**Servo motor with planetary gearbox, 10:1**

**Who needs it**
- Machine builders who need compact rotary axes for indexing tables, feeders and belt drives.
- They want one tested unit instead of matching a motor and a gearbox themselves.

**Performance**
- 500 W motor on a 230 V three-phase servo drive; 10:1 reduction; 450 rpm at the output.
- At the output: 11 N m continuous at standstill, 35 N m peak. The gearbox must bear 40 N m.
- Shaft loads: 1,500 N radial at the middle of the output shaft and 760 N axial, for 20,000 hours at 100 rpm.
- Backlash: 4 arcmin at most.
- Absolute position over 300 output turns, without a battery.
- Axes are horizontal or balanced, so no holding brake.

**Must fit**
- Machine: 60 mm square flange, pilot 50 g6 x 7, four 5.5 mm holes on a 70 mm circle, bolted from behind.
- Output shaft: 16 j6, tip 37 mm from the mounting face, 5 mm key, M5 centre thread.
- The motor is also sold alone: 63 mm frame, pilot 40 x 2.5, M5 screws on a 63 mm circle, shaft 9 x 20 with a 3 mm keyway.
- One cable, with an M23 quick-lock plug for power, earth and encoder data.

**Size, mass, surroundings**
- At most 315 mm behind the mounting face without the cable's plug, and 80 mm above the axis with it.
- At most 3.5 kg.
- 0 to 40 °C. Gearbox IP65, greased for life; motor IP50.

**Business**
- 3,000 a year.
- Build cost at most €750; tooling at most €80,000.
- We turn, mill, grind, cut gears, wind and assemble. Regular suppliers cast, forge, extrude, mould, sinter, form sheet, heat-treat and coat.

## Design

**What the motor must give**

At an assumed gear efficiency of 97%, 11 N m at the output asks for 11 / 9.7 = 1.13 N m from the motor, and 35 N m asks for 3.6 N m. At 450 rpm the motor turns at 4,500 rpm, where 500 W is 1.06 N m.

I aim for 1.27 N m at standstill and 4.09 N m peak, which gives 12.3 and 39.7 N m at the output. The gearbox is sized for 40 N m.

**Motor behind gearbox, without a coupling between them**

Everything lies on one axis: output, gears, clamp, motor, encoder. A bellows coupling between two 20 mm shaft ends, with 10 mm for the bellows, would move the motor back by 36 mm and make the unit 318 mm long. The limit is 315.

Instead, the motor's shaft enters the gearbox's hollow input hub. A slit bushing takes the 9 mm shaft up to the hub's 14 mm collet, and a clamp collar with one M4 screw squeezes all three. At 4.6 N m the screw pulls about 4.6 / (0.2 x 0.004) = 5.7 kN. Counted only once, at a friction of 0.12, that holds 0.12 x 5,700 x 0.009 = 6.2 N m against 4.09. The motor's keyway serves other users and stays empty here, since a key would bring play.

A separate adapter plate joins the two, so the motor keeps its standard face.

**One stage, three planets**

A 12-tooth sun and a 108-tooth ring give 1 + 108/12 = 10. Two stages would add a second carrier for no gain in ratio.

The planets have 48 teeth of module 0.5 and run 15 mm from the axis. Three stand 26.0 mm apart and are 24.5 mm across the tips, so 1.5 mm stays free. Four would stand 21.2 mm apart and collide.

At peak, each planet takes 4.09 / 0.003 / 3 = 454 N from the sun, and its pin carries twice that, 0.9 kN. With equal sharing, the sun's flanks see 0.418 x √(48 N/mm x 206,000 / 0.82 mm) = 1,450 MPa. That calls for a hard skin, so sun and planets are 31CrMoV9, nitrided after hobbing. Case-hardened 16MnCr5 would be quenched after cutting and warp; these aren't, so the teeth keep their form.

The sun has no bearing of its own. A second bearing would fight the planets over its position. It stands out of the hub on a neck 5.2 mm thick and centres itself. The neck sees 16 x 4,090 / (π x 5.2³) = 148 MPa.

Teeth are straight. Helical ones would run quieter, but they tilt the planets on their pins and make the blind ring harder to cut.

Planet teeth are thinned by 0.009 mm and the needles have 0.003 mm of play. The carrier can then turn by (0.009 + 0.003) / 15 rad, or 2.8 arcmin. This needs planets and needles sorted by size.

**Carrying 1,500 N on the output shaft**

Two bearings side by side in front of the gears are the simple layout. With 6304s 15 mm apart, the first would carry 1,500 x 46.5 / 15 = 4.65 kN and last about 6,700 hours at 100 rpm.

So the bearings straddle the planets, 32.5 mm apart: a 6304 in front and a 6004 behind. The front load falls to 1,500 x 64 / 32.5 = 2.95 kN. With a rating of 15.9 kN, life is (15.9 / 2.95)³ million turns, or 26,000 hours. The rear bearing also takes the inward thrust; I estimate 22,000 hours. A shim sets their preload.

Shaft and planet carrier are one piece of heat-treated 420 stainless steel, so no joint between them has to carry 40 N m. Its weakest section in bending is the 16.5 mm thread relief: 1,500 x 24.3 / 441 mm³ = 83 MPa.

**Housings chosen by load, mass and tooling**

The gear housing is also 420 steel, because the ring is cut straight into it. Its teeth have a tip circle of 52.7 mm, so the 52 mm front bearing passes through them. Notched corners give the heads of the mounting bolts room.

The other housings are aluminium. Steel would turn roughly 0.4 kg of shields, adapter and input housing into 1.2 kg, and the unit would weigh about 3.9 kg.

The cost aim decides their processes:
- **Front and rear shield:** die-cast A380. Their hollows, bosses and pedestal would take long milling 3,000 times a year.
- **Motor body:** a 6063 extrusion, which brings ribs and tie-screw channels for one cheap die.
- **Input housing, adapter, cover:** machined 6061. They are mostly round or flat, and need no tooling.

**Filling a 48 mm stator**

Twelve separate tooth segments are wound in the open and then closed into a ring. A one-piece core would need a lane in each slot for the winding needle, and that space is copper here. Each coil has 48 turns of 0.5 mm wire.

The stack is 75 mm long. With 50 mm, torque would fall by a third, to 0.85 N m and 8.2 N m at the output, which is too little.

I estimate 0.61 N m per ampere and 2.9 ohms a phase. Standstill then takes 2.1 A and loses 3 x 2.1² x 2.9 = 38 W cold, about 53 W hot. At 4,500 rpm the winding makes 0.61 / √3 x 471 = 166 V, below the drive's 230 V.

The rotor has three sintered cores with eight magnets each. Each row is turned by 5 degrees from the last against cogging. A glass-fibre band holds the magnets and leaves a 0.5 mm running gap.

The front bearing is held by circlips. The rear one floats against a wave spring, so the shaft can grow with heat.

**Position and the single cable**

The bought encoder counts 4,096 rotor turns by gears, or 409 output turns. A spring tether keeps it from turning but lets it follow the shaft's run-out.

An upright connector would put the cable's plug above the 80 mm limit, so the M23 receptacle is an elbow that swivels. Phases and earth drop through the pedestal to a keyed plug behind the encoder, then run forward beside it through a grommet. Peak current is 4.09 / 0.61 = 6.7 A; the plug takes 8.5 A. Encoder and winding sensor have small plugs of their own.

**Assembly and service**

1. The planets go into the carrier from the side and are pinned. The carrier slides into the ring from behind; collar and seal follow from the front.
2. The input housing brings hub and sun, and closes the gearbox.
3. Bushing, collar and adapter follow, then the complete motor. Its four flange screws are tightened first and the clamp screw last, through a hole in the adapter. An M8 screw plug then closes the hole.

The motor comes off the same way while the gearbox stays closed on the machine. The rear cover opens encoder and plugs.

**Check against the brief**

- **500 W, 11 N m continuous:** to be tested. 12.3 N m is calculated, but at 10.6 A/mm² in the wire it depends on heat flow through potting and flange.
- **35 N m peak:** to be tested; 39.7 calculated.
- **10:1 and 450 rpm:** the ratio is met. The speed under load isn't shown: 166 V of 230 leaves out the drop in the winding's resistance and inductance, which must be worked out.
- **Gearbox 40 N m:** to be tested. The sun's flanks are the most heavily loaded spot, and the ring's teeth have no hard skin. The sun's 1,450 MPa exceeds the roughly 1,250 that nitrided steel bears endlessly, so its life has to be calculated first, for a number of peaks still to be asked of the buyer.
- **Shaft loads, 20,000 hours:** to be tested; 26,000 calculated for the front bearing, 22,000 estimated for the rear one. The front sum still needs the shim's preload counted in before release.
- **Backlash 4 arcmin:** 2.8 calculated; to be tested on each unit.
- **300 turns without a battery:** met, 409.
- **Length 315 mm:** met, 282 at the connector's worst angle.
- **Height 80 mm:** met. The connector reaches 71, and a plug up to 43 mm across stays below the limit.
- **3.5 kg:** met, about 3.1 estimated.
- **Interfaces:** met: flange 60, pilot 50 g6 x 7, 5.5 mm holes on 70; shaft 16 j6 to 37 mm, 5 mm key, M5; motor pilot 40 x 2.5, M5 on 63, shaft 9 x 20, 3 mm keyway; one M23.
- **0 to 40 °C, grease for life, IP65 and IP50:** to be tested. Left open, the adapter's access hole would let dust reach the motor's front bearing and miss IP50 there, so an M8 screw plug in removable sealant closes it on every unit.
- **Cost and tooling:** not costed, so neither limit is shown. Extrusion, two casting dies and tool-free turned parts serve them, but insulators and rotor cores also need a mould and a sintering die. Quotes are needed for all.

Accepted trade-offs: straight teeth are louder, and a load can drive the unpowered unit backward.

Still open: the washers of the motor's flange screws clear its body by only 0.1 mm before paint. Paint and the extrusion's tolerance can use that up, so the body's 54 mm round must shrink.

design.py (build123d, millimetres) builds the pieces and their assembly, and ends with product, the parts list, where each made piece names the folder of its shop programs. Its other words: bodies: what moves as one, the first standing still; joins: how the copies of a body hold; joints: a tree, each at 0 in the pose drawn; holds_by: the pair that keeps a setting, or hand, or load; couples: gears, screws, belts and cables; cables: drawn only; order: each copy with the way it comes from, and how far; show: about six seconds of the product at work; stands: false if it is held, hung or bolted down; mounted: what a wall, door or bench holds; planet: wheels on a carrier; in_place: wound, tied or threaded where it sits; yearly: how many are made in a year; spec: the ratings, loads, sizes and flows of such a product; drives: what moves each axis; tools: tool points with their payload. Part 1 of 3:

FILE: design.py
"""Servo actuator: a three-stack servo motor of the 63 mm frame with a 10:1 planetary gearbox of 60 mm."""
from math import acos, cos, degrees, dist, hypot, pi, radians, sin, tan

from build123d import *


# Every piece has its z along the common axis, pointing to the rear, and its y up.
# A station is a distance behind the gearbox's mounting face. A turned profile is a list of
# (diameter, z) or (diameter, z, chamfer); a groove is (diameter at its bottom, z, width),
# and a waist is (diameter at its bottom, z from, z to, radius of the blends beyond these).

# ---------------------------------------------------------------- fits, screws and seals
SLIP, PRESS, K5, G5 = 0.03, 0.02, 0.01, 0.005  # off a spigot; on a pressed shaft; in a bearing's pressed ring; round its sliding ring
SNUG = 0.01  # play of the collet's layers, and of the spigots that line up carrier, hub and motor
LEAD, EDGE = 0.5, 0.3  # lead-in chamfer, broken edge
PITCH = {2: 0.4, 2.5: 0.45, 3: 0.5, 4: 0.7, 5: 0.8, 8: 1.25}
TAP_DRILL = {2: 1.6, 2.5: 2.05, 3: 2.5, 4: 3.3, 5: 4.2, 8: 6.8}
CLEAR = {2: 2.2, 2.5: 2.9, 3: 3.4, 4: 4.5}
COUNTERBORE = {2.5: 5.5, 4: 7.5}
CAP_HEAD = {2: (3.8, 1.5), 2.5: (4.5, 2), 3: (5.5, 2.5), 4: (7, 3), 5: (8.5, 4)}  # ISO 4762: head, key
DRILL_POINT = 140
DOWEL_D, DOWEL_L, DOWEL_IN, DOWEL_PLAY, DOWEL_HOLE_L, REAMING_STOCK = 3, 8, 5, 0.1, 3.5, 0.2
DOWEL_DRILL, DOWEL_SEAT, DOWEL_HOLE = DOWEL_D - REAMING_STOCK, DOWEL_D - PRESS, DOWEL_D + DOWEL_PLAY
CORD, CORD_DEPTH, CORD_GROOVE = 1, 0.8, 1.4  # O-rings, squeezed by a fifth
# Ball bearings: bore, outside, width
# The output's two last 22,000 hours under 1,500 N and 760 N at 100 rpm, the speed at which such shaft loads are rated
FRONT_BEARING, CAGE_BEARING = (20, 52, 15), (20, 42, 12)
HUB_BEARING, DRIVE_BEARING, TAIL_BEARING = (17, 30, 7), (12, 28, 8), (10, 26, 8)
# Circlips to DIN 471 and DIN 472: groove diameter, thickness, width of the ring, height of the lugs
HUB_CLIP, HUB_BORE_CLIP = (16.2, 1, 2.3, 3.8), (31.4, 1.2, -3, -4.8)
DRIVE_CLIP, DRIVE_BORE_CLIP = (11.5, 1, 1.8, 3.3), (29.4, 1.2, -2.9, -4.8)
CLIP_PLAY = 0.1
OUTPUT_SEAL = (30, 45, 5)  # DIN 3760: shaft, bore, width
INPUT_SEAL = (20, 30, 5)
SEAL_OVERSIZE, LIP_UNDERSIZE = 0.2, 0.4  # the rubber as moulded

# ---------------------------------------------------------------- gears
# All teeth are cut in heat-treated steel and never quenched, so they keep their form: sun and planets are then plasma nitrided.
# Planets and needles are sorted by size: two meshes and the needles' play make 2.8 arcmin of backlash at the output
MODULE, PRESSURE_ANGLE, SHIFT, BACKLASH, NEEDLE_PLAY = 0.5, 20, 0.5, 0.009, 0.003
FLANK_RELIEF = 0.007  # off each of the sun's flanks at the motor's end, on a parabola: it evens out the sun's twist under load
SUN_TEETH, PLANET_TEETH, PLANETS = 12, 48, 3
RING_TEETH = SUN_TEETH + 2 * PLANET_TEETH
RATIO = 1 + RING_TEETH / SUN_TEETH
ORBIT = MODULE * (SUN_TEETH + PLANET_TEETH) / 2
SUN_TIP, SUN_ROOT = MODULE * (SUN_TEETH + 2 + 2 * SHIFT), MODULE * (SUN_TEETH - 2.5 + 2 * SHIFT)
PLANET_TIP, PLANET_ROOT = MODULE * (PLANET_TEETH + 2 - 2 * SHIFT), MODULE * (PLANET_TEETH - 2.5 - 2 * SHIFT)
RING_TIP, RING_ROOT = 52.7, MODULE * (RING_TEETH + 2.5 - 2 * SHIFT)
FACE_WIDTH, PLANET_PLAY, TOOTH_LEAD = 10, 0.2, 0.4
WASHER_T, WASHER_BORE, WASHER_SEAT, WASHER_SEAT_D = 1.2, 8.4, 0.9, 15  # a washer is pressed into each face of a planet, and they shut its needles in
WASHER_D = WASHER_SEAT_D + PRESS
MESH_AT = 20.5
MESH_END = MESH_AT + FACE_WIDTH + 2 * (WASHER_T - WASHER_SEAT) + PLANET_PLAY
MESH_MIDDLE = (MESH_AT + MESH_END) / 2
CAGE_AT, CAGE_END = 17, 35
PIN_D, PIN_L = 8, CAGE_END - CAGE_AT
NEEDLE_D, NEEDLE_L, NEEDLES, NEEDLE_CAGE_L, NEEDLE_CAGE_T = 1.5, 5.8, 12, 7.8, 1
PLANET_BORE = PIN_D + PRESS + 2 * NEEDLE_D + NEEDLE_PLAY
PIN_PROFILE = [(PIN_D + PRESS, 0, LEAD), (PIN_D + PRESS, PIN_L, LEAD)]
PLANET_OUTSIDE = [(PLANET_TIP, 0, TOOTH_LEAD), (PLANET_TIP, FACE_WIDTH, TOOTH_LEAD)]
PLANET_INSIDE = [(WASHER_SEAT_D, 0, EDGE), (WASHER_SEAT_D, WASHER_SEAT), (PLANET_BORE, WASHER_SEAT, EDGE),
                 (PLANET_BORE, FACE_WIDTH - WASHER_SEAT, EDGE), (WASHER_SEAT_D, FACE_WIDTH - WASHER_SEAT), (WASHER_SEAT_D, FACE_WIDTH, EDGE)]

# ---------------------------------------------------------------- gear housing (z = station)
# Output flange of the 60 mm gearbox frame: pilot 50 g6, four holes 5.5 on a 70 circle
SIDE, FLANGE_T, FLANGE_CORNER, BOLT_CIRCLE, BOLT_HOLE = 60, 6, 80, 70, 5.5
PILOT_D, PILOT_L = 50, 7
AXIS_HEIGHT = SIDE / 2
BODY_CORNER, NOTCH, NOTCH_R, BODY_END, SEAM = 69, 20, 5, 35.5, 0.2
SPIGOT_D, SPIGOT_L = 55, 3.7
SEAL_FLOOR, WEB_BORE, FRONT_BEARING_AT, SEAT_END = -1.5, 37, 1.5, 16
HOUSING_OUTSIDE = [(PILOT_D - K5, -PILOT_L, LEAD), (PILOT_D - K5, 0), (FLANGE_CORNER, 0), (FLANGE_CORNER, FLANGE_T), (BODY_CORNER, FLANGE_T),
                   (BODY_CORNER, BODY_END)]
HOUSING_INSIDE = [(OUTPUT_SEAL[1], -PILOT_L, EDGE), (OUTPUT_SEAL[1], SEAL_FLOOR), (WEB_BORE, SEAL_FLOOR), (WEB_BORE, FRONT_BEARING_AT),
                  (FRONT_BEARING[1] + G5, FRONT_BEARING_AT), (FRONT_BEARING[1] + G5, SEAT_END - 1), (RING_TIP, SEAT_END),
                  (RING_TIP, MESH_END, LEAD), (SPIGOT_D, MESH_END), (SPIGOT_D, BODY_END, LEAD)]
PILOT_RELIEF = (PILOT_D - 0.6, -1, 1)
RING_RELIEF = (55.4, SEAT_END, MESH_AT - SEAT_END)  # each stroke that cuts the ring ends here; it then holds grease
# The case screws hold 2.2 kN each at 1.1 N m; the rated shaft loads and the motor's weight pull on one with 0.4 kN
CASE_SCREW, CASE_SCREW_L, CASE_SCREW_R, CASE_SCREW_ANGLE, CASE_THREAD = 2.5, 20, 30.9, 58.5, 6  # in the lobes beside the notches

# ---------------------------------------------------------------- carrier shaft and seal collar (z = station)
# Output shaft 16 j6, keyway and key to DIN 6885, centre hole DIN 332 D M5
SHAFT_D, SHAFT_TIP, SHAFT_SHOULDER = 16, -37, -8.5
KEY_W, KEY_L, KEY_AT, KEYWAY_L, KEYWAY_AT, KEYWAY_DEPTH, KEY_ANGLE = 5, 18, -23.3, 25, -22.5, 3, 18
KEYWAY_W = KEY_W - PRESS  # N9
END_SCREW, END_THREAD, END_CONE = 5, 12.5, 8.1
COLLAR_HOLE, COLLAR_HOLE_MOUTH, COLLAR_HOLE_R, COLLAR_ANGLE = 3, 3.4, 11.5, 93
COLLAR_THREAD, COLLAR_PITCH, COLLAR_L, COLLAR_HOLE_L = 18, 1, 8, 3
CAGE_D, CAGE_BEARING_AT, CARRIER_END = 47, BODY_END, 46
WINDOW_W, WINDOW_R = 28.6, 3.2
SHOULDER_D, SUN_PASSAGE = 26, 10
JOURNAL_AT, FRONT_BEARING_END = FRONT_BEARING_AT + EDGE, FRONT_BEARING_AT + FRONT_BEARING[2]
CARRIER_OUTSIDE = [(SHAFT_D, SHAFT_TIP, LEAD), (SHAFT_D, SHAFT_SHOULDER), (COLLAR_THREAD, SHAFT_SHOULDER, 0.6), (COLLAR_THREAD, JOURNAL_AT),
                   (FRONT_BEARING[0] + K5, JOURNAL_AT, LEAD), (FRONT_BEARING[0] + K5, FRONT_BEARING_END), (SHOULDER_D, FRONT_BEARING_END),
                   (SHOULDER_D, CAGE_AT), (CAGE_D, CAGE_AT, LEAD), (CAGE_D, CAGE_END, LEAD), (SHOULDER_D, CAGE_END),
                   (SHOULDER_D, CAGE_BEARING_AT), (CAGE_BEARING[0] + K5, CAGE_BEARING_AT), (CAGE_BEARING[0] + K5, CARRIER_END, LEAD)]
CARRIER_INSIDE = [(SUN_PASSAGE, MESH_AT - 1), (SUN_PASSAGE, CARRIER_END, LEAD)]
CAGE_WAIST = (CAGE_D - 1.6, MESH_AT + 0.6, MESH_END - 0.6, 1)  # its round ends lead the planets into their windows
THREAD_RELIEF = (16.5, JOURNAL_AT - 2, 2)
COLLAR_OUTSIDE = [(OUTPUT_SEAL[0], -COLLAR_L, LEAD), (OUTPUT_SEAL[0], FRONT_BEARING_AT - 0.8, EDGE), (SHOULDER_D, FRONT_BEARING_AT - 0.8),
                  (SHOULDER_D, FRONT_BEARING_AT)]
COLLAR_INSIDE = [(COLLAR_THREAD, -COLLAR_L, 0.2), (COLLAR_THREAD, FRONT_BEARING_AT, 0.2)]

# ---------------------------------------------------------------- input housing (z from its front face)
SQUARE_L, NECK_D, INPUT_L, CORNER_BEVEL = 18, 56, 25.5, 0.8
REGISTER_D, REGISTER_L = 41, 1.5
SHIM_T, SHIM_BORE = 0.5, 36  # picked by thickness to set the output bearings' preload
INPUT_WEB_Z, INPUT_WEB_T, INPUT_WEB_BORE = CAGE_BEARING[2] + SHIM_T, 1.2, 27
HUB_BEARING_Z = INPUT_WEB_Z + INPUT_WEB_T
INPUT_GROOVE = (HUB_BORE_CLIP[0], HUB_BEARING_Z + HUB_BEARING[2], HUB_BORE_CLIP[1] + CLIP_PLAY)
INPUT_SEAL_Z = INPUT_L + REGISTER_L - INPUT_SEAL[2]
CASE_SCREW_SEAT, ADAPTER_DOWEL = 15, (0, -24.3)
INPUT_OUTSIDE = [(SPIGOT_D - SNUG, -SPIGOT_L, LEAD), (SPIGOT_D - SNUG, 0), (BODY_CORNER, 0), (BODY_CORNER, SQUARE_L), (NECK_D, SQUARE_L),
                 (NECK_D, INPUT_L, EDGE), (REGISTER_D - SNUG, INPUT_L), (REGISTER_D - SNUG, INPUT_L + REGISTER_L, EDGE)]
INPUT_INSIDE = [(CAGE_D + 1, -SPIGOT_L, EDGE), (CAGE_D + 1, 0), (CAGE_BEARING[1] + G5, 0, LEAD), (CAGE_BEARING[1] + G5, INPUT_WEB_Z),
                (INPUT_WEB_BORE, INPUT_WEB_Z), (INPUT_WEB_BORE, HUB_BEARING_Z), (HUB_BEARING[1] + G5, HUB_BEARING_Z),
                (HUB_BEARING[1] + G5, INPUT_L + REGISTER_L, LEAD)]
SPIGOT_GROOVE = (SPIGOT_D - 2 * CORD_DEPTH, -1 - CORD_GROOVE, CORD_GROOVE)
HUB_BEARING_AT = BODY_END + HUB_BEARING_Z

# ---------------------------------------------------------------- adapter plate (z from its front face)
# Motor face of the IEC 63 mm frame: pilot 40 x 2.5, four M5 on a 63 circle, shaft 9 x 20
ADAPTER_AT = BODY_END + INPUT_L
ADAPTER_SIDE, ADAPTER_CORNER, ADAPTER_BOSS, ADAPTER_L = 58, 74, 2, 15.5
MOTOR_CIRCLE, MOTOR_SCREW, MOTOR_SCREW_L, MOTOR_HOLE, MOTOR_PILOT, MOTOR_PILOT_L = 63, 5, 20, 5.8, 40, 2.5
LOCK_WASHER = (8.8, 5.1, 1.6)  # under the motor's screws: outside, bore, thickness
ACCESS, ACCESS_THREAD, ACCESS_PLUG_L, CLAMP_OFFSET, ACCESS_Z = 8, 9, 8, 12.6, 7  # a plug shuts the access hole against dust
ADAPTER_SCREW, ADAPTER_SCREW_L, ADAPTER_SCREW_R, ADAPTER_SCREW_ANGLE, ADAPTER_SEAT, ADAPTER_THREAD = 4, 16, 25, 20, 10, 7.5
ADAPTER_OUTSIDE = [(NECK_D, 0, EDGE), (NECK_D, ADAPTER_BOSS), (ADAPTER_CORNER, ADAPTER_BOSS, CORNER_BEVEL), (ADAPTER_CORNER, ADAPTER_L)]
ADAPTER_INSIDE = [(REGISTER_D, 0, EDGE), (REGISTER_D, ADAPTER_L - 3), (MOTOR_PILOT, ADAPTER_L - 3), (MOTOR_PILOT, ADAPTER_L, LEAD)]
MOTOR_AT = ADAPTER_AT + ADAPTER_L

# ---------------------------------------------------------------- sun, input hub and clamp
# The sun has no bearing of its own: it stands out of the hub on a slender neck, and centres itself among the planets
HUB_AT, HUB_L, SUN_SHANK, SUN_GRIP, HUB_VENT = 46.5, 27, 7, 8.5, 4
COLLET_D, COLLET_BORE, COLLET_DEPTH, COLLET_SLIT = 18, 14, 17.5, 1
CLAMP_D, CLAMP_W, CLAMP_SLIT, CLAMP_SCREW, CLAMP_SCREW_L, CLAMP_SEAT = 36, 10, 1.5, 4, 16, 7
BALANCE_HOLE, BALANCE_R, BALANCE_ANGLES = 4.5, 13.4, (158, 222)  # they offset the screw, the slit and the head's seat
CLAMP_RELIEF, CLAMP_RELIEF_L = 18.5, 2.5  # the collar doesn't bear on the collet's stiff root
PEG_AT, PEG_LENGTH = 7.6, 10  # a peg opposite the slit keeps the loose collar in place, and its slit in line
SAFETY_WASHER = (7, 4.3, 0.5)  # outside, bore, thickness
CLAMP_AT = ADAPTER_AT + ACCESS_Z - CLAMP_W / 2
MOTOR_SHAFT_D, MOTOR_SHAFT_L, BUSH_L, BUSH_RIM = 9, 20, 16, 1
HUB_SEAT = HUB_BEARING_AT - HUB_AT
HUB_JOURNAL = HUB_BEARING[0] + K5 / 2  # the sun, pressed in under it, swells it to a full k5
HUB_OUTSIDE = [(HUB_JOURNAL, 0, EDGE), (HUB_JOURNAL, HUB_SEAT + HUB_BEARING[2]), (INPUT_SEAL[0], HUB_SEAT + HUB_BEARING[2], LEAD),
               (INPUT_SEAL[0], CLAMP_AT - HUB_AT, EDGE), (COLLET_D - SNUG, CLAMP_AT - HUB_AT), (COLLET_D - SNUG, HUB_L, EDGE)]
HUB_INSIDE = [(SUN_SHANK, 0, EDGE), (SUN_SHANK, SUN_GRIP), (HUB_VENT, SUN_GRIP), (HUB_VENT, HUB_L - COLLET_DEPTH),
              (COLLET_BORE, HUB_L - COLLET_DEPTH), (COLLET_BORE, HUB_L, EDGE)]
HUB_GROOVE = (HUB_CLIP[0], HUB_SEAT - HUB_CLIP[1] - CLIP_PLAY, HUB_CLIP[1] + CLIP_PLAY)
COLLET_SLIT_Z = CLAMP_AT - HUB_AT + 0.5
CLAMP_OUTSIDE = [(CLAMP_D, 0, LEAD), (CLAMP_D, CLAMP_W, LEAD)]
CLAMP_INSIDE = [(CLAMP_RELIEF, 0), (CLAMP_RELIEF, CLAMP_RELIEF_L), (COLLET_D, CLAMP_RELIEF_L + LEAD), (COLLET_D, CLAMP_W, LEAD)]
HUB_PEG_Z = CLAMP_AT + CLAMP_W / 2 - HUB_AT
BUSH_OUTSIDE = [(COLLET_BORE - SNUG, -BUSH_L, LEAD), (COLLET_BORE - SNUG, 0), (COLLET_D - 1, 0), (COLLET_D - 1, BUSH_RIM)]
BUSH_INSIDE = [(MOTOR_SHAFT_D + SNUG, -BUSH_L, EDGE), (MOTOR_SHAFT_D + SNUG, BUSH_RIM, EDGE)]
SUN_FACE = FACE_WIDTH + 0.4
SUN_AT = MESH_MIDDLE - SUN_FACE / 2
SUN_TO, SUN_L = SUN_FACE + 1.8, HUB_AT + SUN_GRIP - SUN_AT
SUN_NECK = (5.2, SUN_TO, SUN_TO + 6, 2)  # the hob runs out over it; 148 MPa at peak torque
SUN_OUTSIDE = [(SUN_TIP, 0, TOOTH_LEAD), (SUN_TIP, SUN_TO), (SUN_SHANK + PRESS, SUN_TO), (SUN_SHANK + PRESS, SUN_L, EDGE)]

# ---------------------------------------------------------------- front shield (z from the motor's flange face)
SHIELD_SIDE, SHIELD_T, SHIELD_ROUND = 57, 9, 3
OUTER_DRAFT, LONG_DRAFT, INNER_DRAFT, CORE_DRAFT = 1.5, 0.7, 3, 1.5  # die casting, by the depth of each wall
CAST_R = 0.8
STATOR_D, SHIELD_SPIGOT, SPIGOT_BORE, BEARING_BOSS = 48, 5, 43, 34
DRIVE_BEARING_Z, DRIVE_HOLE, PILOT_BORE = 3, 22, 35
RECESS_IN, RECESS_OUT, RECESS_DEPTH = 41, 50.5, 5.5  # cores out the flange
TIE, TIE_L, TIE_X, TIE_Y, TIE_SEAT, TIE_SPOT, TIE_PORT, TIE_THREAD = 3, 140, 13.3, 23.8, 6, 6, 3.6, 5.5
MOTOR_DOWEL, MOTOR_DOWEL_D = (-23.7, -13.6), 2.5  # clocks each shield, in the root of a side rib
MOTOR_DOWEL_HOLE = MOTOR_DOWEL_D + DOWEL_PLAY
SHIELD_END = SHIELD_T + SHIELD_SPIGOT
FRONT_SPIGOT = [(STATOR_D - SLIP, SHIELD_T), (STATOR_D - SLIP, SHIELD_END, LEAD)]
FRONT_PILOT = [(MOTOR_PILOT - SNUG, -MOTOR_PILOT_L, EDGE), (MOTOR_PILOT - SNUG, 0)]
FRONT_INSIDE = [(PILOT_BORE, -MOTOR_PILOT_L), (PILOT_BORE, 0), (DRIVE_BEARING[1] - K5, 0, EDGE), (DRIVE_BEARING[1] - K5, DRIVE_BEARING_Z + DRIVE_BEARING[2]),
                (DRIVE_HOLE, DRIVE_BEARING_Z + DRIVE_BEARING[2]), (DRIVE_HOLE, SHIELD_END)]
FRONT_CLIP_GROOVE = (DRIVE_BORE_CLIP[0], DRIVE_BEARING_Z - DRIVE_BORE_CLIP[1] - CLIP_PLAY, DRIVE_BORE_CLIP[1] + CLIP_PLAY)
CORD_BOTTOM = STATOR_D - 2 * CORD_DEPTH
FRONT_GROOVE = (CORD_BOTTOM, SHIELD_T + 1.6, CORD_GROOVE)

# ---------------------------------------------------------------- motor housing (z from its front face)
FRAME_AT, FRAME_L = MOTOR_AT + SHIELD_T, 132.5
FRAME_SIDE, FRAME_ROUND, TOP_W, RIBS_H, FRAME_FILLET = 55, 54, 35, 34, 0.8
FLUTE_FROM, FLUTE_TO, FLUTE_DEPTH, FLUTE_SLOPE = 3.5, 12, 2.4, 1.5
STATOR_Z, FRAME_STEP = 19.5, 47.2  # the stator stops on the step
FRAME_INSIDE = [(STATOR_D, 0, LEAD), (STATOR_D, SHIELD_SPIGOT + 1), (FRAME_STEP, SHIELD_SPIGOT + 1), (FRAME_STEP, STATOR_Z),
                (STATOR_D, STATOR_Z), (STATOR_D, FRAME_L, LEAD)]
LABEL_W, LABEL_L, LABEL_R, LABEL_T, LABEL_AT = 21, 42, 3, 0.15, 172

# ---------------------------------------------------------------- stator: 12 segments, 4 coils a phase in star
# Each tooth is a segment of its own and is wound in layers before the ring is closed, so the slots need no lane for a needle
STATOR_AT = FRAME_AT + STATOR_Z
STACK, STACKS, SLOTS, SHRINK = 25, 3, 12, 0.08
STATOR_L, STATOR_BORE, TOOTH_W, SHOE_AT, SLOT_GAP, YOKE_AT = STACK * STACKS, 27, 3.5, 14.7, 1.8, 21
TONGUE_D, TONGUE_R = 1, 22.9  # each yoke has a tongue on one side and a groove on the other
INSULATOR_D, INSULATOR_W, INSULATOR_T, INSULATOR_H, CHEEK_H, CHEEK_W, CHEEK_T = 46.6, 9, 1.2, 6, 5, 5.4, 1.1
PEG_D, PEG_L, PEGS = 1.4, 2, [(15.2, 0), (22, 0)]
TERMINAL_D, TERMINAL_L, TERMINAL_IN, TERMINAL_R = 1, 11, 2.5, 22.15
PHASE_ANGLES, STAR_ANGLE = (60, 90, 120), 0
LINER_T, LINER_L = 0.25, 22  # between the live pins and the housing; the same foil parts the two phases in each slot
COIL_FROM, COIL_TO, COIL_LINER, COIL_GAP, COIL_HEAD = 14.9, 20.8, 0.2, 0.15, 3.5  # 48 turns of 0.5 wire: 59% copper
SENSOR, SENSOR_R, SENSOR_ANGLE = (2, 4, 1.3), 17.6, 60  # on a coil's head

# ---------------------------------------------------------------- rotor: 8 poles in 3 skewed rows
POLES, SKEW, CORE_FLATS, CORE_BORE = 8, 5, 20.5, 14
MAGNET_W, MAGNET_T, MAGNET_EDGE, MAGNET_L, BAND_D = 8, 2.5, 0.9, 24.8, 26
RING_D, RING_T = 25, 3
RING_OUTSIDE = [(RING_D, 0, EDGE), (RING_D, RING_T, EDGE)]
RING_INSIDE = [(CORE_BORE, 0, EDGE), (CORE_BORE, RING_T, EDGE)]
MOTOR_KEYWAY, MOTOR_KEYWAY_L, MOTOR_KEYWAY_DEPTH = 3, 14, 1.8  # DIN 6885; a collet takes no key
ROTOR_SHOULDER, ROTOR_WAIST, STUB_D, STUB_SCREW, STUB_SCREW_L, STUB_THREAD, STUB_CONE = 16, 13, 8, 3, 10, 6, 4.5

# ---------------------------------------------------------------- rear shield (z from its front face), cover and encoder
REAR_AT, REAR_L, REAR_ROUND, REAR_COLLAR, REAR_FOOT, PEDESTAL_W = FRAME_AT + FRAME_L, 40, 54.5, 6, 9, 34
RIB_RUN_OUT, RIB_CREST = 5, 66  # the side ribs slope down into the round housing
WALL_T, ROOM_D, MOUTH_L, TAIL_BOSS, TAIL_BOSS_L, TAIL_HOLE, WAVE_H = 4, 47.2, 3.4, 32.5, 11, 16, 2
WINDOW_Y, LEAD_WINDOW = 18.8, (12, 3.6)  # the leads' way to the stator
EARTH_R, EARTH_ANGLE, EARTH_BOSS, EARTH_SCREW, EARTH_SCREW_L, EARTH_THREAD = 19, 140, 7, 3, 6, 6.5
LUG_T, LUG_ARM, LUG_BARREL, EARTH_WASHER = 0.6, 6, 5, (6, 3.2, 0.4)
REAR_SPIGOT = [(STATOR_D - SLIP, -SHIELD_SPIGOT, LEAD), (STATOR_D - SLIP, 0)]
REAR_INSIDE = [(TAIL_BEARING[1] + K5, -TAIL_BOSS_L, LEAD), (TAIL_BEARING[1] + K5, 0), (TAIL_HOLE, 0), (TAIL_HOLE, WALL_T)]
REAR_MOUTH = [(STATOR_D, REAR_L - MOUTH_L), (STATOR_D, REAR_L, EDGE)]
REAR_GROOVE = (CORD_BOTTOM, -1.6 - CORD_GROOVE, CORD_GROOVE)
COVER_D, COVER_T, COVER_EDGE, COVER_RECESS = 53, 2.5, 0.5, 35
PRY_D, PRY_W = 50.5, 1  # a gap under the cover's rim takes a blade to lever it off
COVER_SCREW, COVER_SCREW_L, COVER_SCREW_R, COVER_ANGLE, COVER_THREAD, COVER_BOSS, COVER_SINK = 2, 10, 20.6, 30, 5, 4, 4.5
COVER_OUTSIDE = [(STATOR_D - SLIP, 0.1 - MOUTH_L, EDGE), (STATOR_D - SLIP, 0), (PRY_D, 0), (PRY_D, PRY_W), (COVER_D, PRY_W),
                 (COVER_D, COVER_T, COVER_EDGE)]
COVER_INSIDE = [(COVER_RECESS, 0.1 - MOUTH_L, EDGE), (COVER_RECESS, 0)]
COVER_GROOVE = (CORD_BOTTOM, -0.5 - CORD_GROOVE, CORD_GROOVE)
TETHER_Z, TETHER_T, TETHER_D, TETHER_BORE, WING_W, WING_R, PAD_R = 7.5, 0.3, 18, 10, 4.7, 20.1, 12.5
ARM_AT, ARM_W, SPOKE_W, ARM_R = 14, 0.8, 3, 0.4
TETHER_SCREW, TETHER_SCREW_L, TETHER_HOLE, TETHER_BOSS = 2.5, 5, 2.7, 5.5
ENCODER_AT = REAR_AT + TETHER_Z + TETHER_T
ENCODER_D, ENCODER_L, ENCODER_PAD, ENCODER_HUB, ENCODER_GRIP, DISC_D, DISC_Z, KEY_HOLE = 35, 19, 1, 12, 8, 24, 13, 7
ENCODER_END = ENCODER_AT + ENCODER_L
SOCKET_X, SOCKET_Y, SOCKET, PLUG, PLUG_IN, PLUG_PITCH = 3.1, 9, (5.8, 4.1, 4.2), (3.8, 5.7, 3), 3, 1.25  # JST GH, two poles
PLUG_Y = SOCKET_Y + SOCKET[1] / 2 - PLUG_IN
# Micro-Fit 3.0, two rows of two poles, lying in a clip on the encoder's cap, right under the cover
POWER_Y, POWER_L, POWER_PITCH, POWER_IN = -8.5, 24.5, 3, 6.5
STATOR_PLUG, PIGTAIL_PLUG, CLIP_W, CLIP_T, CLIP_LIP = (17, 8, 7.4), (14, 6.8, 6.2), 8, 0.8, 0.5
POWER_AT = ENCODER_END + CLIP_T + STATOR_PLUG[2] / 2

TAIL_BEARING_AT = REAR_AT - WAVE_H - TAIL_BEARING[2]
CORE_Z, TAIL_Z = STATOR_AT - MOTOR_AT, TAIL_BEARING_AT - MOTOR_AT  # along the rotor shaft, from the motor's flange face
STUB_END = ENCODER_AT + ENCODER_PAD + ENCODER_GRIP - MOTOR_AT
ROTOR_OUTSIDE = [(MOTOR_SHAFT_D, -MOTOR_SHAFT_L, LEAD), (MOTOR_SHAFT_D, 0), (DRIVE_BEARING[0] + K5, 0, EDGE),
                 (DRIVE_BEARING[0] + K5, DRIVE_BEARING_Z + DRIVE_BEARING[2]), (ROTOR_SHOULDER, DRIVE_BEARING_Z + DRIVE_BEARING[2], EDGE),
                 (ROTOR_SHOULDER, CORE_Z - RING_T), (CORE_BORE + 1.5 * PRESS, CORE_Z - RING_T),
                 (CORE_BORE + 1.5 * PRESS, CORE_Z + STATOR_L + RING_T + 1, 0.4), (ROTOR_WAIST, CORE_Z + STATOR_L + RING_T + 1), (ROTOR_WAIST, TAIL_Z),
                 (TAIL_BEARING[0] + K5, TAIL_Z), (TAIL_BEARING[0] + K5, TAIL_Z + TAIL_BEARING[2] + 1, LEAD), (STUB_D - K5, TAIL_Z + TAIL_BEARING[2] + 1),
                 (STUB_D - K5, STUB_END, EDGE)]
ROTOR_GROOVE = (DRIVE_CLIP[0], DRIVE_BEARING_Z - DRIVE_CLIP[1] - CLIP_PLAY, DRIVE_CLIP[1] + CLIP_PLAY)

# ---------------------------------------------------------------- connector (z up from the pedestal)
# Angled M23 quick-lock receptacle with the standard flange: 28 square, holes 22.6 apart
CONNECTOR_Z, BASE_SIDE, BASE_R, BASE_T, BASE_PITCH, LEAD_HOLE, SWIVEL = 24.5, 28, 3, 6.5, 22.6, 16, 53
BASE_O_RING, BASE_SCREW, BASE_SCREW_L, BASE_THREAD = 20, 2.5, 10, 4.2  # blind holes, since they lie outside the O-ring
STEM_D, STEM_H, ELBOW_AT, ELBOW_W, ELBOW_BACK, ELBOW_FRONT, ELBOW_TOP = 24, 9, 13, 25, 12, 9, 43.5
BARREL_Z, BARREL_D, BARREL_L, SLEEVE_D, SLEEVE_L, INSERT_D, INSERT_AT, INSERT_L = 30.8, 25, 25, 23, 13, 19, 15, 10
CONTACT_R, POWER_CONTACTS, PAIR_CONTACTS = 5.5, (165, 115, 65, 15), (250, 290)  # U, V, earth, W; encoder pair


# ---------------------------------------------------------------- sketches and places that several pieces share
def polar(radius, angle):
    return radius * cos(radians(angle)), radius * sin(radians(angle))


def circle_of(radius, count, start=0):
    return [polar(radius, start + 360 * k / count) for k in range(count)]


def square_of(x, y):
    return [(x, y), (-x, y), (-x, -y), (x, -y)]


def on_face(z, points):
    return Locations(*[(x, y, z) for x, y in points])


def corners(profile):
    """The (radius, z) points of a closed turned profile, with its chamfers drawn out."""
    plain, points = [(p[0] / 2, p[1]) for p in profile], []
    for k, (r, z) in enumerate(plain):
        if len(profile[k]) == 2:
            points.append((r, z))
            continue
        for other in plain[k - 1], plain[(k + 1) % len(plain)]:
            share = profile[k][2] / dist(other, (r, z))
            points.append((r + (other[0] - r) * share, z + (other[1] - z) * share))
    return points


def section(outside, inside=None):
    """Half of a turned piece's section, from its outer and inner profiles, both listed from front to rear."""
    inside = inside or [(0, outside[0][1]), (0, outside[-1][1])]
    return Plane.XZ * Face(Wire.make_polygon(corners(outside + inside[::-1])))


def open_profile(profile, way):
    """The (radius, z) points of an outer (way = -1) or inner (way = 1) profile, with the chamfers at its ends."""
    return corners([(profile[0][0] + 4 * way, profile[0][1]), *profile, (profile[-1][0] + 4 * way, profile[-1][1])])[1:-1]


def bore(inside):
    """Half of the section of the room that an inner profile leaves."""
    points = open_profile(inside, 1)
    return Plane.XZ * Face(Wire.make_polygon([(0, points[0][1]), *points, (0, points[-1][1])]))


def groove(bottom, z, width, depth=1):
    """The section of a groove: outward from its bottom, or inward with a negative depth."""
    return section([(bottom + 2 * depth, z), (bottom + 2 * depth, z + width)], [(bottom, z), (bottom, z + width)])


def waist(bottom, start, end, radius):
    """The section of a groove with round ends."""
    with BuildSketch(mode=Mode.PRIVATE) as outline:
        with Locations((bottom / 2 + radius, (start + end) / 2)):
            SlotCenterToCenter(end - start, 2 * radius, rotation=90)
    return Plane.XZ * outline.sketch


def drilled(d, depth, length=0, major=0):
    """The section of a blind hole from z = 0 downward, with its drill point; the first length of it at a thread's major diameter."""
    mouth = [(major, 0), (major, -length), (d, -length)] if major else [(d, 0)]
    return section([(0, 0), *mouth, (d, -depth)], [(0, -depth - d / 2 / tan(radians(DRILL_POINT / 2)))])


def drill_depth(size, thread):
    return thread + 2 * PITCH[size]


def blind_hole(d, depth, length=0, major=0):
    with BuildPart(mode=Mode.PRIVATE) as hole:
        revolve(drilled(d, depth, length, major), Axis.Z)
    return hole.part


def tapped_hole(size, thread):
    return blind_hole(TAP_DRILL[size], drill_depth(size, thread), thread, size)


def dowel_seat(d=DOWEL_D):
    return blind_hole(d - REAMING_STOCK, DOWEL_IN + 1, DOWEL_IN + 0.2, d - PRESS)


FROM_FRONT = (180, 0, 0)  # turns a hole to enter a face that looks forward


def square_outline(side, corner, radius=0):
    """A square whose corners are turned off."""
    with BuildSketch(mode=Mode.PRIVATE) as outline:
        Rectangle(side, side)
        Circle(corner / 2, mode=Mode.INTERSECT)
        if radius:
            fillet(outline.vertices(), radius)
    return outline.sketch


def notched_outline():
    """The gearbox's body: the corners are notched for the heads of the mounting bolts."""
    with BuildSketch(mode=Mode.PRIVATE) as outline:
        add(square_outline(SIDE, BODY_CORNER))
        with Locations(*square_of(NOTCH + SIDE / 4, NOTCH + SIDE / 4)):
            RectangleRounded(SIDE / 2, SIDE / 2, NOTCH_R, mode=Mode.SUBTRACT)
    return outline.sketch


def ribbed_outline():
    """The motor's body: a round with a flat block above and below, and three ribs a side."""
    out, floor = FRAME_SIDE / 2, FRAME_SIDE / 2 - FLUTE_DEPTH
    flute = [(out, FLUTE_FROM), (floor, FLUTE_FROM + FLUTE_SLOPE), (floor, FLUTE_TO - FLUTE_SLOPE), (out, FLUTE_TO)]
    with BuildSketch(mode=Mode.PRIVATE) as outline:
        Circle(FRAME_ROUND / 2)
        Rectangle(TOP_W, FRAME_SIDE)
        Rectangle(FRAME_SIDE, RIBS_H)
        for across, up in square_of(1, 1):
            add(Face(Wire.make_polygon([(x * across, y * up) for x, y in flute])), mode=Mode.SUBTRACT)
        fillet(outline.vertices(), FRAME_FILLET)
    return outline.sketch


def tooth_outline(teeth, shift, root, tip, thinner=0):
    """Involute teeth between two diameters, the first one on +x. For a ring these are its gaps."""
    alpha = radians(PRESSURE_ANGLE)
    base, half = MODULE * teeth / 2 * cos(alpha), (pi / 2 + 2 * shift * tan(alpha) - thinner / MODULE) / teeth
    start = max(root / 2, base)
    radii = [start + (tip / 2 - start) * (k / 5) ** 1.5 for k in range(6)]
    flank = [(r, degrees(half + tan(alpha) - alpha - tan(acos(base / r)) + acos(base / r))) for r in radii]
    foot, edges = flank[0][1], []
    for k in range(teeth):
        at, step = 360 * k / teeth, 360 / teeth
        for side in -1, 1:
            edges.append(Edge.make_spline([Vector(polar(r, at + side * a)) for r, a in flank]))
            if start > root / 2:
                edges.append(Edge.make_line(polar(root / 2, at + side * foot), polar(start, at + side * foot)))
        edges.append(Edge.make_three_point_arc(*[polar(tip / 2, at + side * flank[-1][1]) for side in (-1, 0, 1)]))
        edges.append(Edge.make_three_point_arc(*[polar(root / 2, at + a) for a in (foot, step / 2, step - foot)]))
    return Face(Wire(edges))


def ring_outline(root=RING_ROOT):
    return tooth_outline(RING_TEETH, -SHIFT, RING_TIP, root)


def sun_thinning(z):
    return 2 * FLANK_RELIEF * (z / SUN_FACE) ** 2


def segment_outline(outside, inside, tooth):
    """A twelfth of the stator, on +x: a shoe, a tooth and its share of the yoke."""
    lean, gap = tan(pi / SLOTS), SLOT_GAP / 2 / cos(pi / SLOTS)
    side = [*[(x, x * lean - gap) for x in (inside / 2 - 1, SHOE_AT)], (SHOE_AT, tooth / 2), (YOKE_AT, tooth / 2), *[(x, x * lean) for x in (YOKE_AT, outside)]]
    with BuildSketch(mode=Mode.PRIVATE) as outline:
        Polygon(*[(x, -y) for x, y in side], *side[::-1], align=None)
        Circle(outside / 2, mode=Mode.INTERSECT)
        Circle(inside / 2, mode=Mode.SUBTRACT)
    return outline.sketch


def rim(part, z):
    """The outer edges of the widest flat face at a height."""
    return max((f for f in part.faces().filter_by(Plane.XY) if abs(f.center().Z - z) < 0.001), key=lambda f: f.bounding_box().size.X).outer_wire().edges()


BOLT_HOLES = circle_of(BOLT_CIRCLE / 2, 4, 45)
CASE_SCREWS = circle_of(CASE_SCREW_R, 4, CASE_SCREW_ANGLE)
CASE_DOWEL = polar(CASE_SCREW_R, -CASE_SCREW_ANGLE)
ADAPTER_SCREWS = circle_of(ADAPTER_SCREW_R, 4, ADAPTER_SCREW_ANGLE)
MOTOR_SCREWS = circle_of(MOTOR_CIRCLE / 2, 4, 45)
TIE_SCREWS = square_of(TIE_X, TIE_Y)
COVER_SCREWS = circle_of(COVER_SCREW_R, 3, COVER_ANGLE)
WING_SCREWS, PAD_SCREWS = circle_of(WING_R, 2), circle_of(PAD_R, 2, 90)
BASE_SCREWS = square_of(BASE_PITCH / 2, BASE_PITCH / 2)
PLANET_PINS = circle_of(ORBIT, PLANETS)
COLLAR_HOLES = circle_of(COLLAR_HOLE_R, 2)
SOCKETS = [(SOCKET_X, SOCKET_Y), (-SOCKET_X, SOCKET_Y)]  # for the drive's pair, and for the winding's sensor
TERMINALS = [polar(TERMINAL_R, angle) for angle in (*PHASE_ANGLES, STAR_ANGLE)]
BALANCE_HOLES = [polar(BALANCE_R, angle) for angle in BALANCE_ANGLES]
EARTH_POINT = polar(EARTH_R, EARTH_ANGLE)
PEDESTAL = Plane((0, FRAME_SIDE / 2, CONNECTOR_Z), z_dir=(0, 1, 0))


# ---------------------------------------------------------------- gearbox pieces
def make_gear_housing():
    with BuildPart() as housing:
        extrude(square_outline(SIDE, FLANGE_CORNER), FLANGE_T)
        chamfer(rim(housing, 0), EDGE)
        extrude(Plane.XY.offset(FLANGE_T) * notched_outline(), BODY_END - FLANGE_T)
        revolve(section(HOUSING_OUTSIDE[:2]), Axis.Z)
        revolve(bore(HOUSING_INSIDE), Axis.Z, mode=Mode.SUBTRACT)
        revolve(groove(*PILOT_RELIEF), Axis.Z, mode=Mode.SUBTRACT)
        revolve(groove(*RING_RELIEF, -2), Axis.Z, mode=Mode.SUBTRACT)
        with on_face(0, BOLT_HOLES), Locations(Rotation(FROM_FRONT)):
            CounterSinkHole(BOLT_HOLE / 2, BOLT_HOLE / 2 + EDGE, FLANGE_T + 1, 90)
        with on_face(BODY_END, CASE_SCREWS):
            add(tapped_hole(CASE_SCREW, CASE_THREAD), mode=Mode.SUBTRACT)
        with on_face(BODY_END, [CASE_DOWEL]):
            add(blind_hole(DOWEL_HOLE, DOWEL_HOLE_L), mode=Mode.SUBTRACT)
        extrude(Plane.XY.offset(MESH_AT - 1) * ring_outline(), MESH_END - MESH_AT + 2, dir=(0, 0, 1), mode=Mode.SUBTRACT)
    return housing.part


def keyway_outline(floor, middle, length, width):
    with BuildSketch(Plane.YZ.offset(floor), mode=Mode.PRIVATE) as outline:
        with Locations((0, middle)):
            SlotOverall(length, width, rotation=90)
    return outline.sketch


def planet_window():
    with BuildSketch(Plane.YZ, mode=Mode.PRIVATE) as outline:
        with Locations((0, MESH_MIDDLE)):
            RectangleRounded(WINDOW_W, MESH_END - MESH_AT, WINDOW_R)
    return outline.sketch


def make_carrier_shaft():
    end_drill, end_depth = TAP_DRILL[END_SCREW], drill_depth(END_SCREW, END_THREAD)
    with BuildPart() as carrier:
        revolve(section(CARRIER_OUTSIDE), Axis.Z)
        revolve(bore(CARRIER_INSIDE), Axis.Z, mode=Mode.SUBTRACT)
        revolve(groove(*THREAD_RELIEF), Axis.Z, mode=Mode.SUBTRACT)
        revolve(waist(*CAGE_WAIST), Axis.Z, mode=Mode.SUBTRACT)
        with Locations(Location((0, 0, SHAFT_TIP), FROM_FRONT)):
            add(blind_hole(end_drill, end_depth, END_THREAD, END_SCREW), mode=Mode.SUBTRACT)
            CounterSinkHole(end_drill / 2, END_CONE / 2, END_THREAD, 60)
        extrude(keyway_outline(SHAFT_D / 2 - KEYWAY_DEPTH, KEYWAY_AT, KEYWAY_L, KEYWAY_W), KEY_W, mode=Mode.SUBTRACT)
        for k in range(PLANETS):
            extrude(Rot(0, 0, 360 * k / PLANETS) * planet_window(), CAGE_D, mode=Mode.SUBTRACT)
        with on_face(CAGE_END, PLANET_PINS):
            Hole(PIN_D / 2, PIN_L + 1)
    return carrier.part


def make_seal_collar():
    with BuildPart() as collar:
        revolve(section(COLLAR_OUTSIDE, COLLAR_INSIDE), Axis.Z)
        with on_face(-COLLAR_L, COLLAR_HOLES), Locations(Rotation(FROM_FRONT)):
            add(blind_hole(COLLAR_HOLE, COLLAR_HOLE_L), mode=Mode.SUBTRACT)
            CounterSinkHole(COLLAR_HOLE / 2, COLLAR_HOLE_MOUTH / 2, 1, 90)
    return collar.part


def make_planet():
    with BuildPart() as planet:
        revolve(section(PLANET_OUTSIDE, PLANET_INSIDE), Axis.Z)
        extrude(tooth_outline(PLANET_TEETH, -SHIFT, PLANET_ROOT, PLANET_TIP + 0.1, BACKLASH), FACE_WIDTH, dir=(0, 0, 1), mode=Mode.INTERSECT)
    return planet.part


def make_sun_shaft():
    with BuildPart() as gaps:
        Cylinder(SUN_TIP, SUN_TO, align=(Align.CENTER, Align.CENTER, Align.MIN))
        loft([Pos(0, 0, z) * tooth_outline(SUN_TEETH, SHIFT, SUN_ROOT, SUN_TIP + 0.1, sun_thinning(z)) for z in (0, SUN_TO / 2, SUN_TO)], mode=Mode.SUBTRACT)
    with BuildPart() as sun:
        revolve(section(SUN_OUTSIDE), Axis.Z)
        revolve(waist(*SUN_NECK), Axis.Z, mode=Mode.SUBTRACT)
        add(gaps.part, mode=Mode.SUBTRACT)
    return sun.part


def make_planet_pin():
    with BuildPart() as pin:
        revolve(section(PIN_PROFILE), Axis.Z)
    return pin.part


def flat_ring(outside, inside, thickness):
    with BuildPart() as ring:
        with BuildSketch():
            Circle(outside / 2)
            Circle(inside / 2, mode=Mode.SUBTRACT)
        extrude(amount=thickness)
    return ring.part


def make_thrust_washer():
    return flat_ring(WASHER_D, WASHER_BORE, WASHER_T)


def make_input_housing():
    with BuildPart() as housing:
        extrude(notched_outline(), SQUARE_L)
        chamfer(rim(housing, 0), SEAM)
        chamfer(rim(housing, SQUARE_L), EDGE)
        revolve(section(INPUT_OUTSIDE[:2]), Axis.Z)
        revolve(section(INPUT_OUTSIDE[4:]), Axis.Z)
        revolve(bore(INPUT_INSIDE), Axis.Z, mode=Mode.SUBTRACT)
        revolve(groove(*SPIGOT_GROOVE), Axis.Z, mode=Mode.SUBTRACT)
        revolve(groove(*INPUT_GROOVE, -2), Axis.Z, mode=Mode.SUBTRACT)
        with on_face(SQUARE_L, CASE_SCREWS):
            CounterBoreHole(CLEAR[CASE_SCREW] / 2, COUNTERBORE[CASE_SCREW] / 2, SQUARE_L - CASE_SCREW_SEAT)
        with on_face(INPUT_L, ADAPTER_SCREWS):
            add(tapped_hole(ADAPTER_SCREW, ADAPTER_THREAD), mode=Mode.SUBTRACT)
        with Locations(Location((*ADAPTER_DOWEL, INPUT_L)), Location((*CASE_DOWEL, 0), FROM_FRONT)):
            add(dowel_seat(), mode=Mode.SUBTRACT)
    return housing.part

def make_adapter_plate():
    with BuildPart() as plate:
        extrude(Plane.XY.offset(ADAPTER_BOSS) * square_outline(ADAPTER_SIDE, ADAPTER_CORNER), ADAPTER_L - ADAPTER_BOSS)
        chamfer(rim(plate, ADAPTER_BOSS), EDGE)
        revolve(section([(ADAPTER_CORNER + 2, ADAPTER_BOSS), (ADAPTER_CORNER + 2, ADAPTER_BOSS + CORNER_BEVEL + 1)], [(ADAPTER_CORNER - 2 * CORNER_BEVEL, ADAPTER_BOSS)]),
                Axis.Z, mode=Mode.SUBTRACT)
        revolve(section(ADAPTER_OUTSIDE[:2]), Axis.Z)
        revolve(bore(ADAPTER_INSIDE), Axis.Z, mode=Mode.SUBTRACT)
        with on_face(ADAPTER_L, MOTOR_SCREWS):
            Hole(MOTOR_SCREW / 2)
        with on_face(ADAPTER_L, ADAPTER_SCREWS):
            CounterBoreHole(CLEAR[ADAPTER_SCREW] / 2, COUNTERBORE[ADAPTER_SCREW] / 2, ADAPTER_L - ADAPTER_SEAT)
        with on_face(0, [ADAPTER_DOWEL]), Locations(Rotation(FROM_FRONT)):
            add(blind_hole(DOWEL_HOLE, DOWEL_HOLE_L), mode=Mode.SUBTRACT)
        with Locations(Plane((CLAMP_OFFSET, ADAPTER_SIDE / 2, ACCESS_Z), z_dir=(0, 1, 0))):
            add(blind_hole(TAP_DRILL[ACCESS], ADAPTER_SIDE / 2 - CLAMP_OFFSET + 1, ACCESS_THREAD, ACCESS), mode=Mode.SUBTRACT)
            Cone(ACCESS / 2, ACCESS / 2 + EDGE, EDGE, align=(Align.CENTER, Align.CENTER, Align.MAX), mode=Mode.SUBTRACT)
    return plate.part


def make_input_hub():
    with BuildPart() as hub:
        revolve(section(HUB_OUTSIDE, HUB_INSIDE), Axis.Z)
        revolve(groove(*HUB_GROOVE), Axis.Z, mode=Mode.SUBTRACT)
        with Locations(Plane((-COLLET_D / 2, 0, HUB_PEG_Z), z_dir=(-1, 0, 0))):
            Hole(DOWEL_HOLE / 2, COLLET_D / 4)
        with BuildSketch(Plane.XY.offset(COLLET_SLIT_Z)):
            Rectangle(2 * COLLET_D, COLLET_SLIT)
        extrude(amount=HUB_L, mode=Mode.SUBTRACT)
    return hub.part


def head_seat_outline():
    """The seat of the clamp screw's head runs out through the rim, so that no feather edge stays."""
    with BuildSketch(Plane((CLAMP_OFFSET, CLAMP_SEAT, CLAMP_W / 2), x_dir=(1, 0, 0), z_dir=(0, 1, 0)), mode=Mode.PRIVATE) as outline:
        SlotCenterPoint((CLAMP_W / 4, 0), (0, 0), COUNTERBORE[CLAMP_SCREW])
    return outline.sketch


def make_clamp_collar():
    with BuildPart() as collar:
        revolve(section(CLAMP_OUTSIDE, CLAMP_INSIDE), Axis.Z)
        with Locations((CLAMP_D / 2, 0, CLAMP_W / 2)):
            Box(CLAMP_D, CLAMP_SLIT, 2 * CLAMP_W, mode=Mode.SUBTRACT)
        extrude(head_seat_outline(), CLAMP_D / 2, mode=Mode.SUBTRACT)
        with Locations(Plane((CLAMP_OFFSET, CLAMP_SEAT, CLAMP_W / 2), z_dir=(0, 1, 0))):
            Hole(CLEAR[CLAMP_SCREW] / 2, CLAMP_SEAT)
            Hole(CLAMP_SCREW / 2, CLAMP_D)
        with on_face(CLAMP_W, BALANCE_HOLES):
            Hole(BALANCE_HOLE / 2)
        with Locations(Plane((-CLAMP_D / 2, 0, CLAMP_W / 2), z_dir=(-1, 0, 0))):
            Hole(DOWEL_SEAT / 2, CLAMP_D / 2)
    return collar.part


def make_split_bushing():
    with BuildPart() as bushing:
        revolve(section(BUSH_OUTSIDE, BUSH_INSIDE), Axis.Z)
        with Locations((COLLET_D / 2, 0, 0)):
            Box(COLLET_D, COLLET_SLIT, 3 * BUSH_L, mode=Mode.SUBTRACT)
    return bushing.part


# ---------------------------------------------------------------- motor pieces
def slope(height, draft):
    return height * tan(radians(draft))


def drafted(outline, start, end, angle, radius=0):
    """An outline drawn from one height to another, its walls leaning in by the draft (out, if that is negative), and its end rounded."""
    with BuildPart(mode=Mode.PRIVATE) as prism:
        extrude(Plane.XY.offset(start) * outline, end - start, dir=(0, 0, 1))
        draft(prism.faces().filter_by(Plane.XY, reverse=True), Plane((0, 0, start), z_dir=(0, 0, end - start)), angle)
        if radius:
            fillet(rim(prism, end), radius)
    return prism.part


def trough(inside, outside, mouth, floor):
    """The section of a cored ring, drafted from its mouth to its floor."""
    lean = 2 * slope(abs(floor - mouth), INNER_DRAFT)
    return section([(outside, mouth), (outside - lean, floor, CAST_R)], [(inside, mouth), (inside + lean, floor, CAST_R)])


def make_front_shield():
    with BuildPart() as shield:
        add(drafted(square_outline(SHIELD_SIDE, ADAPTER_CORNER, SHIELD_ROUND), 0, SHIELD_T, OUTER_DRAFT))
        revolve(section(FRONT_PILOT), Axis.Z)
        revolve(section(FRONT_SPIGOT), Axis.Z)
        revolve(trough(RECESS_IN, RECESS_OUT, 0, RECESS_DEPTH), Axis.Z, mode=Mode.SUBTRACT)
        revolve(trough(BEARING_BOSS, SPIGOT_BORE, SHIELD_END, SHIELD_T), Axis.Z, mode=Mode.SUBTRACT)
        revolve(bore(FRONT_INSIDE), Axis.Z, mode=Mode.SUBTRACT)
        revolve(groove(*FRONT_CLIP_GROOVE, -2), Axis.Z, mode=Mode.SUBTRACT)
        revolve(groove(*FRONT_GROOVE), Axis.Z, mode=Mode.SUBTRACT)
        with on_face(0, MOTOR_SCREWS):
            Hole(MOTOR_HOLE / 2)
        with on_face(0, TIE_SCREWS), Locations(Rotation(FROM_FRONT)):
            CounterBoreHole(CLEAR[TIE] / 2, TIE_SPOT / 2, TIE_SEAT)
        with on_face(SHIELD_T, [MOTOR_DOWEL]):
            Hole(MOTOR_DOWEL_HOLE / 2)
    return shield.part


def frame_outline():
    with BuildSketch(mode=Mode.PRIVATE) as outline:
        add(ribbed_outline())
        with Locations(*TIE_SCREWS):
            Circle(TIE_PORT / 2, mode=Mode.SUBTRACT)
    return outline.sketch


def make_motor_housing():
    with BuildPart() as housing:
        extrude(frame_outline(), FRAME_L)
        revolve(bore(FRAME_INSIDE), Axis.Z, mode=Mode.SUBTRACT)
        with Locations(Location((*MOTOR_DOWEL, 0), FROM_FRONT), Location((*MOTOR_DOWEL, FRAME_L))):
            add(dowel_seat(MOTOR_DOWEL_D), mode=Mode.SUBTRACT)
    return housing.part


def pedestal_outline(top):
    """The encoder's round housing, with the pedestal of the connector on it."""
    with BuildSketch(mode=Mode.PRIVATE) as outline:
        Circle(REAR_ROUND / 2)
        Rectangle(PEDESTAL_W, top, align=(Align.CENTER, Align.MIN))
        fillet(outline.vertices().filter_by(lambda v: v.Y > 1), 1.2)
    return outline.sketch


def room_outline():
    """The encoder's room at the foot of the cover's spigot, with three lugs for the cover's screws."""
    with BuildSketch(mode=Mode.PRIVATE) as outline:
        Circle(ROOM_D / 2)
        with PolarLocations(COVER_SCREW_R + COVER_BOSS / 2, len(COVER_SCREWS), COVER_ANGLE):
            SlotCenterToCenter(COVER_BOSS, COVER_BOSS, mode=Mode.SUBTRACT)
        fillet(outline.vertices().filter_by(lambda v: abs(hypot(v.X, v.Y) - ROOM_D / 2) < 0.001 and abs(v.Y) > 1), 1.6)
    return outline.sketch


def tail_boss_outline():
    """The rear bearing's boss, with the lug for the earth screw."""
    with BuildSketch(mode=Mode.PRIVATE) as outline:
        Circle(TAIL_BOSS / 2)
        with Locations(polar(EARTH_R - EARTH_BOSS / 2, EARTH_ANGLE)):
            SlotCenterToCenter(EARTH_BOSS, EARTH_BOSS, rotation=EARTH_ANGLE)
    return outline.sketch


def foot_outline():
    """Carries the threads of the lower tie screws."""
    with BuildSketch(mode=Mode.PRIVATE) as outline:
        with Locations((0, -TIE_Y)):
            RectangleRounded(PEDESTAL_W, FRAME_SIDE - 2 * TIE_Y - 0.2, 1.5)
    return outline.sketch


def rib_ends():
    """The side ribs, carried on past the collar and sloped down into the round housing."""
    end = REAR_COLLAR + RIB_RUN_OUT
    with BuildSketch(mode=Mode.PRIVATE) as outline:
        add(ribbed_outline())
        Rectangle(TOP_W + 8, 2 * FRAME_SIDE, mode=Mode.SUBTRACT)
    with BuildPart(mode=Mode.PRIVATE) as ribs:
        for side in outline.faces():
            add(drafted(side, REAR_COLLAR, end, OUTER_DRAFT))
        revolve(section([(RIB_CREST, REAR_COLLAR), (FRAME_ROUND - 1, end)]), Axis.Z, mode=Mode.INTERSECT)
    return ribs.part


def tether_boss_outline():
    with BuildSketch(mode=Mode.PRIVATE) as outline:
        with Locations((WING_R + 1.6, 0)):
            SlotCenterToCenter(3.2, TETHER_BOSS)
    return outline.sketch


def window_outline():
    with BuildSketch(mode=Mode.PRIVATE) as outline:
        with Locations((0, WINDOW_Y)):
            SlotOverall(*LEAD_WINDOW)
    return outline.sketch


def make_rear_shield():
    """The die parts behind the ribbed collar."""
    with BuildPart() as shield:
        add(drafted(pedestal_outline(FRAME_SIDE / 2 + 1), REAR_COLLAR, REAR_L, LONG_DRAFT))
        add(drafted(ribbed_outline(), REAR_COLLAR, 0, OUTER_DRAFT))
        add(drafted(foot_outline(), REAR_COLLAR, REAR_FOOT, OUTER_DRAFT))
        add(rib_ends())
        add(drafted(room_outline(), REAR_L - MOUTH_L, WALL_T, CORE_DRAFT, CAST_R), mode=Mode.SUBTRACT)
        boss = drafted(tether_boss_outline(), WALL_T, TETHER_Z, INNER_DRAFT)
        with PolarLocations(0, len(WING_SCREWS)):
            add(boss)
        add(drafted(tail_boss_outline(), 0, -TAIL_BOSS_L, INNER_DRAFT))
        add(drafted(window_outline(), 0, WALL_T, -INNER_DRAFT), mode=Mode.SUBTRACT)
        revolve(section(REAR_SPIGOT, [(SPIGOT_BORE + 2 * slope(SHIELD_SPIGOT, INNER_DRAFT), -SHIELD_SPIGOT), (SPIGOT_BORE, 0)]), Axis.Z)
        revolve(groove(*REAR_GROOVE), Axis.Z, mode=Mode.SUBTRACT)
        revolve(bore(REAR_INSIDE), Axis.Z, mode=Mode.SUBTRACT)
        revolve(bore(REAR_MOUTH), Axis.Z, mode=Mode.SUBTRACT)
        split(bisect_by=Plane.ZX.offset(FRAME_SIDE / 2), keep=Keep.BOTTOM)
        with Locations(PEDESTAL):
            Hole(LEAD_HOLE / 2, 7)
            with Locations(*BASE_SCREWS):
                add(tapped_hole(BASE_SCREW, BASE_THREAD), mode=Mode.SUBTRACT)
        with on_face(0, TIE_SCREWS), Locations(Rotation(FROM_FRONT)):
            add(tapped_hole(TIE, TIE_THREAD), mode=Mode.SUBTRACT)
        with on_face(0, [MOTOR_DOWEL]), Locations(Rotation(FROM_FRONT)):
            add(blind_hole(MOTOR_DOWEL_HOLE, DOWEL_HOLE_L), mode=Mode.SUBTRACT)
        with on_face(-TAIL_BOSS_L, [EARTH_POINT]), Locations(Rotation(FROM_FRONT)):
            add(tapped_hole(EARTH_SCREW, EARTH_THREAD), mode=Mode.SUBTRACT)
        with on_face(TETHER_Z, WING_SCREWS):
            Hole(TETHER_SCREW / 2, TETHER_Z + 0.1)
        with on_face(REAR_L - MOUTH_L, COVER_SCREWS):
            add(tapped_hole(COVER_SCREW, COVER_THREAD), mode=Mode.SUBTRACT)
    return shield.part


def make_rear_cover():
    with BuildPart() as cover:
        revolve(section(COVER_OUTSIDE), Axis.Z)
        revolve(bore(COVER_INSIDE), Axis.Z, mode=Mode.SUBTRACT)
        revolve(groove(*COVER_GROOVE), Axis.Z, mode=Mode.SUBTRACT)
        with on_face(COVER_T, COVER_SCREWS):
            CounterSinkHole(CLEAR[COVER_SCREW] / 2, COVER_SINK / 2, counter_sink_angle=90)
    return cover.part


def make_rotor_shaft():
    with BuildPart() as shaft:
        revolve(section(ROTOR_OUTSIDE), Axis.Z)
        revolve(groove(*ROTOR_GROOVE), Axis.Z, mode=Mode.SUBTRACT)
        extrude(keyway_outline(MOTOR_KEYWAY_DEPTH - MOTOR_SHAFT_D / 2, -MOTOR_SHAFT_L / 2, MOTOR_KEYWAY_L, MOTOR_KEYWAY), -MOTOR_KEYWAY, mode=Mode.SUBTRACT)
        with Locations((0, 0, STUB_END)):
            add(tapped_hole(STUB_SCREW, STUB_THREAD), mode=Mode.SUBTRACT)
            CounterSinkHole(TAP_DRILL[STUB_SCREW] / 2, STUB_CONE / 2, STUB_THREAD, 60)
    return shaft.part
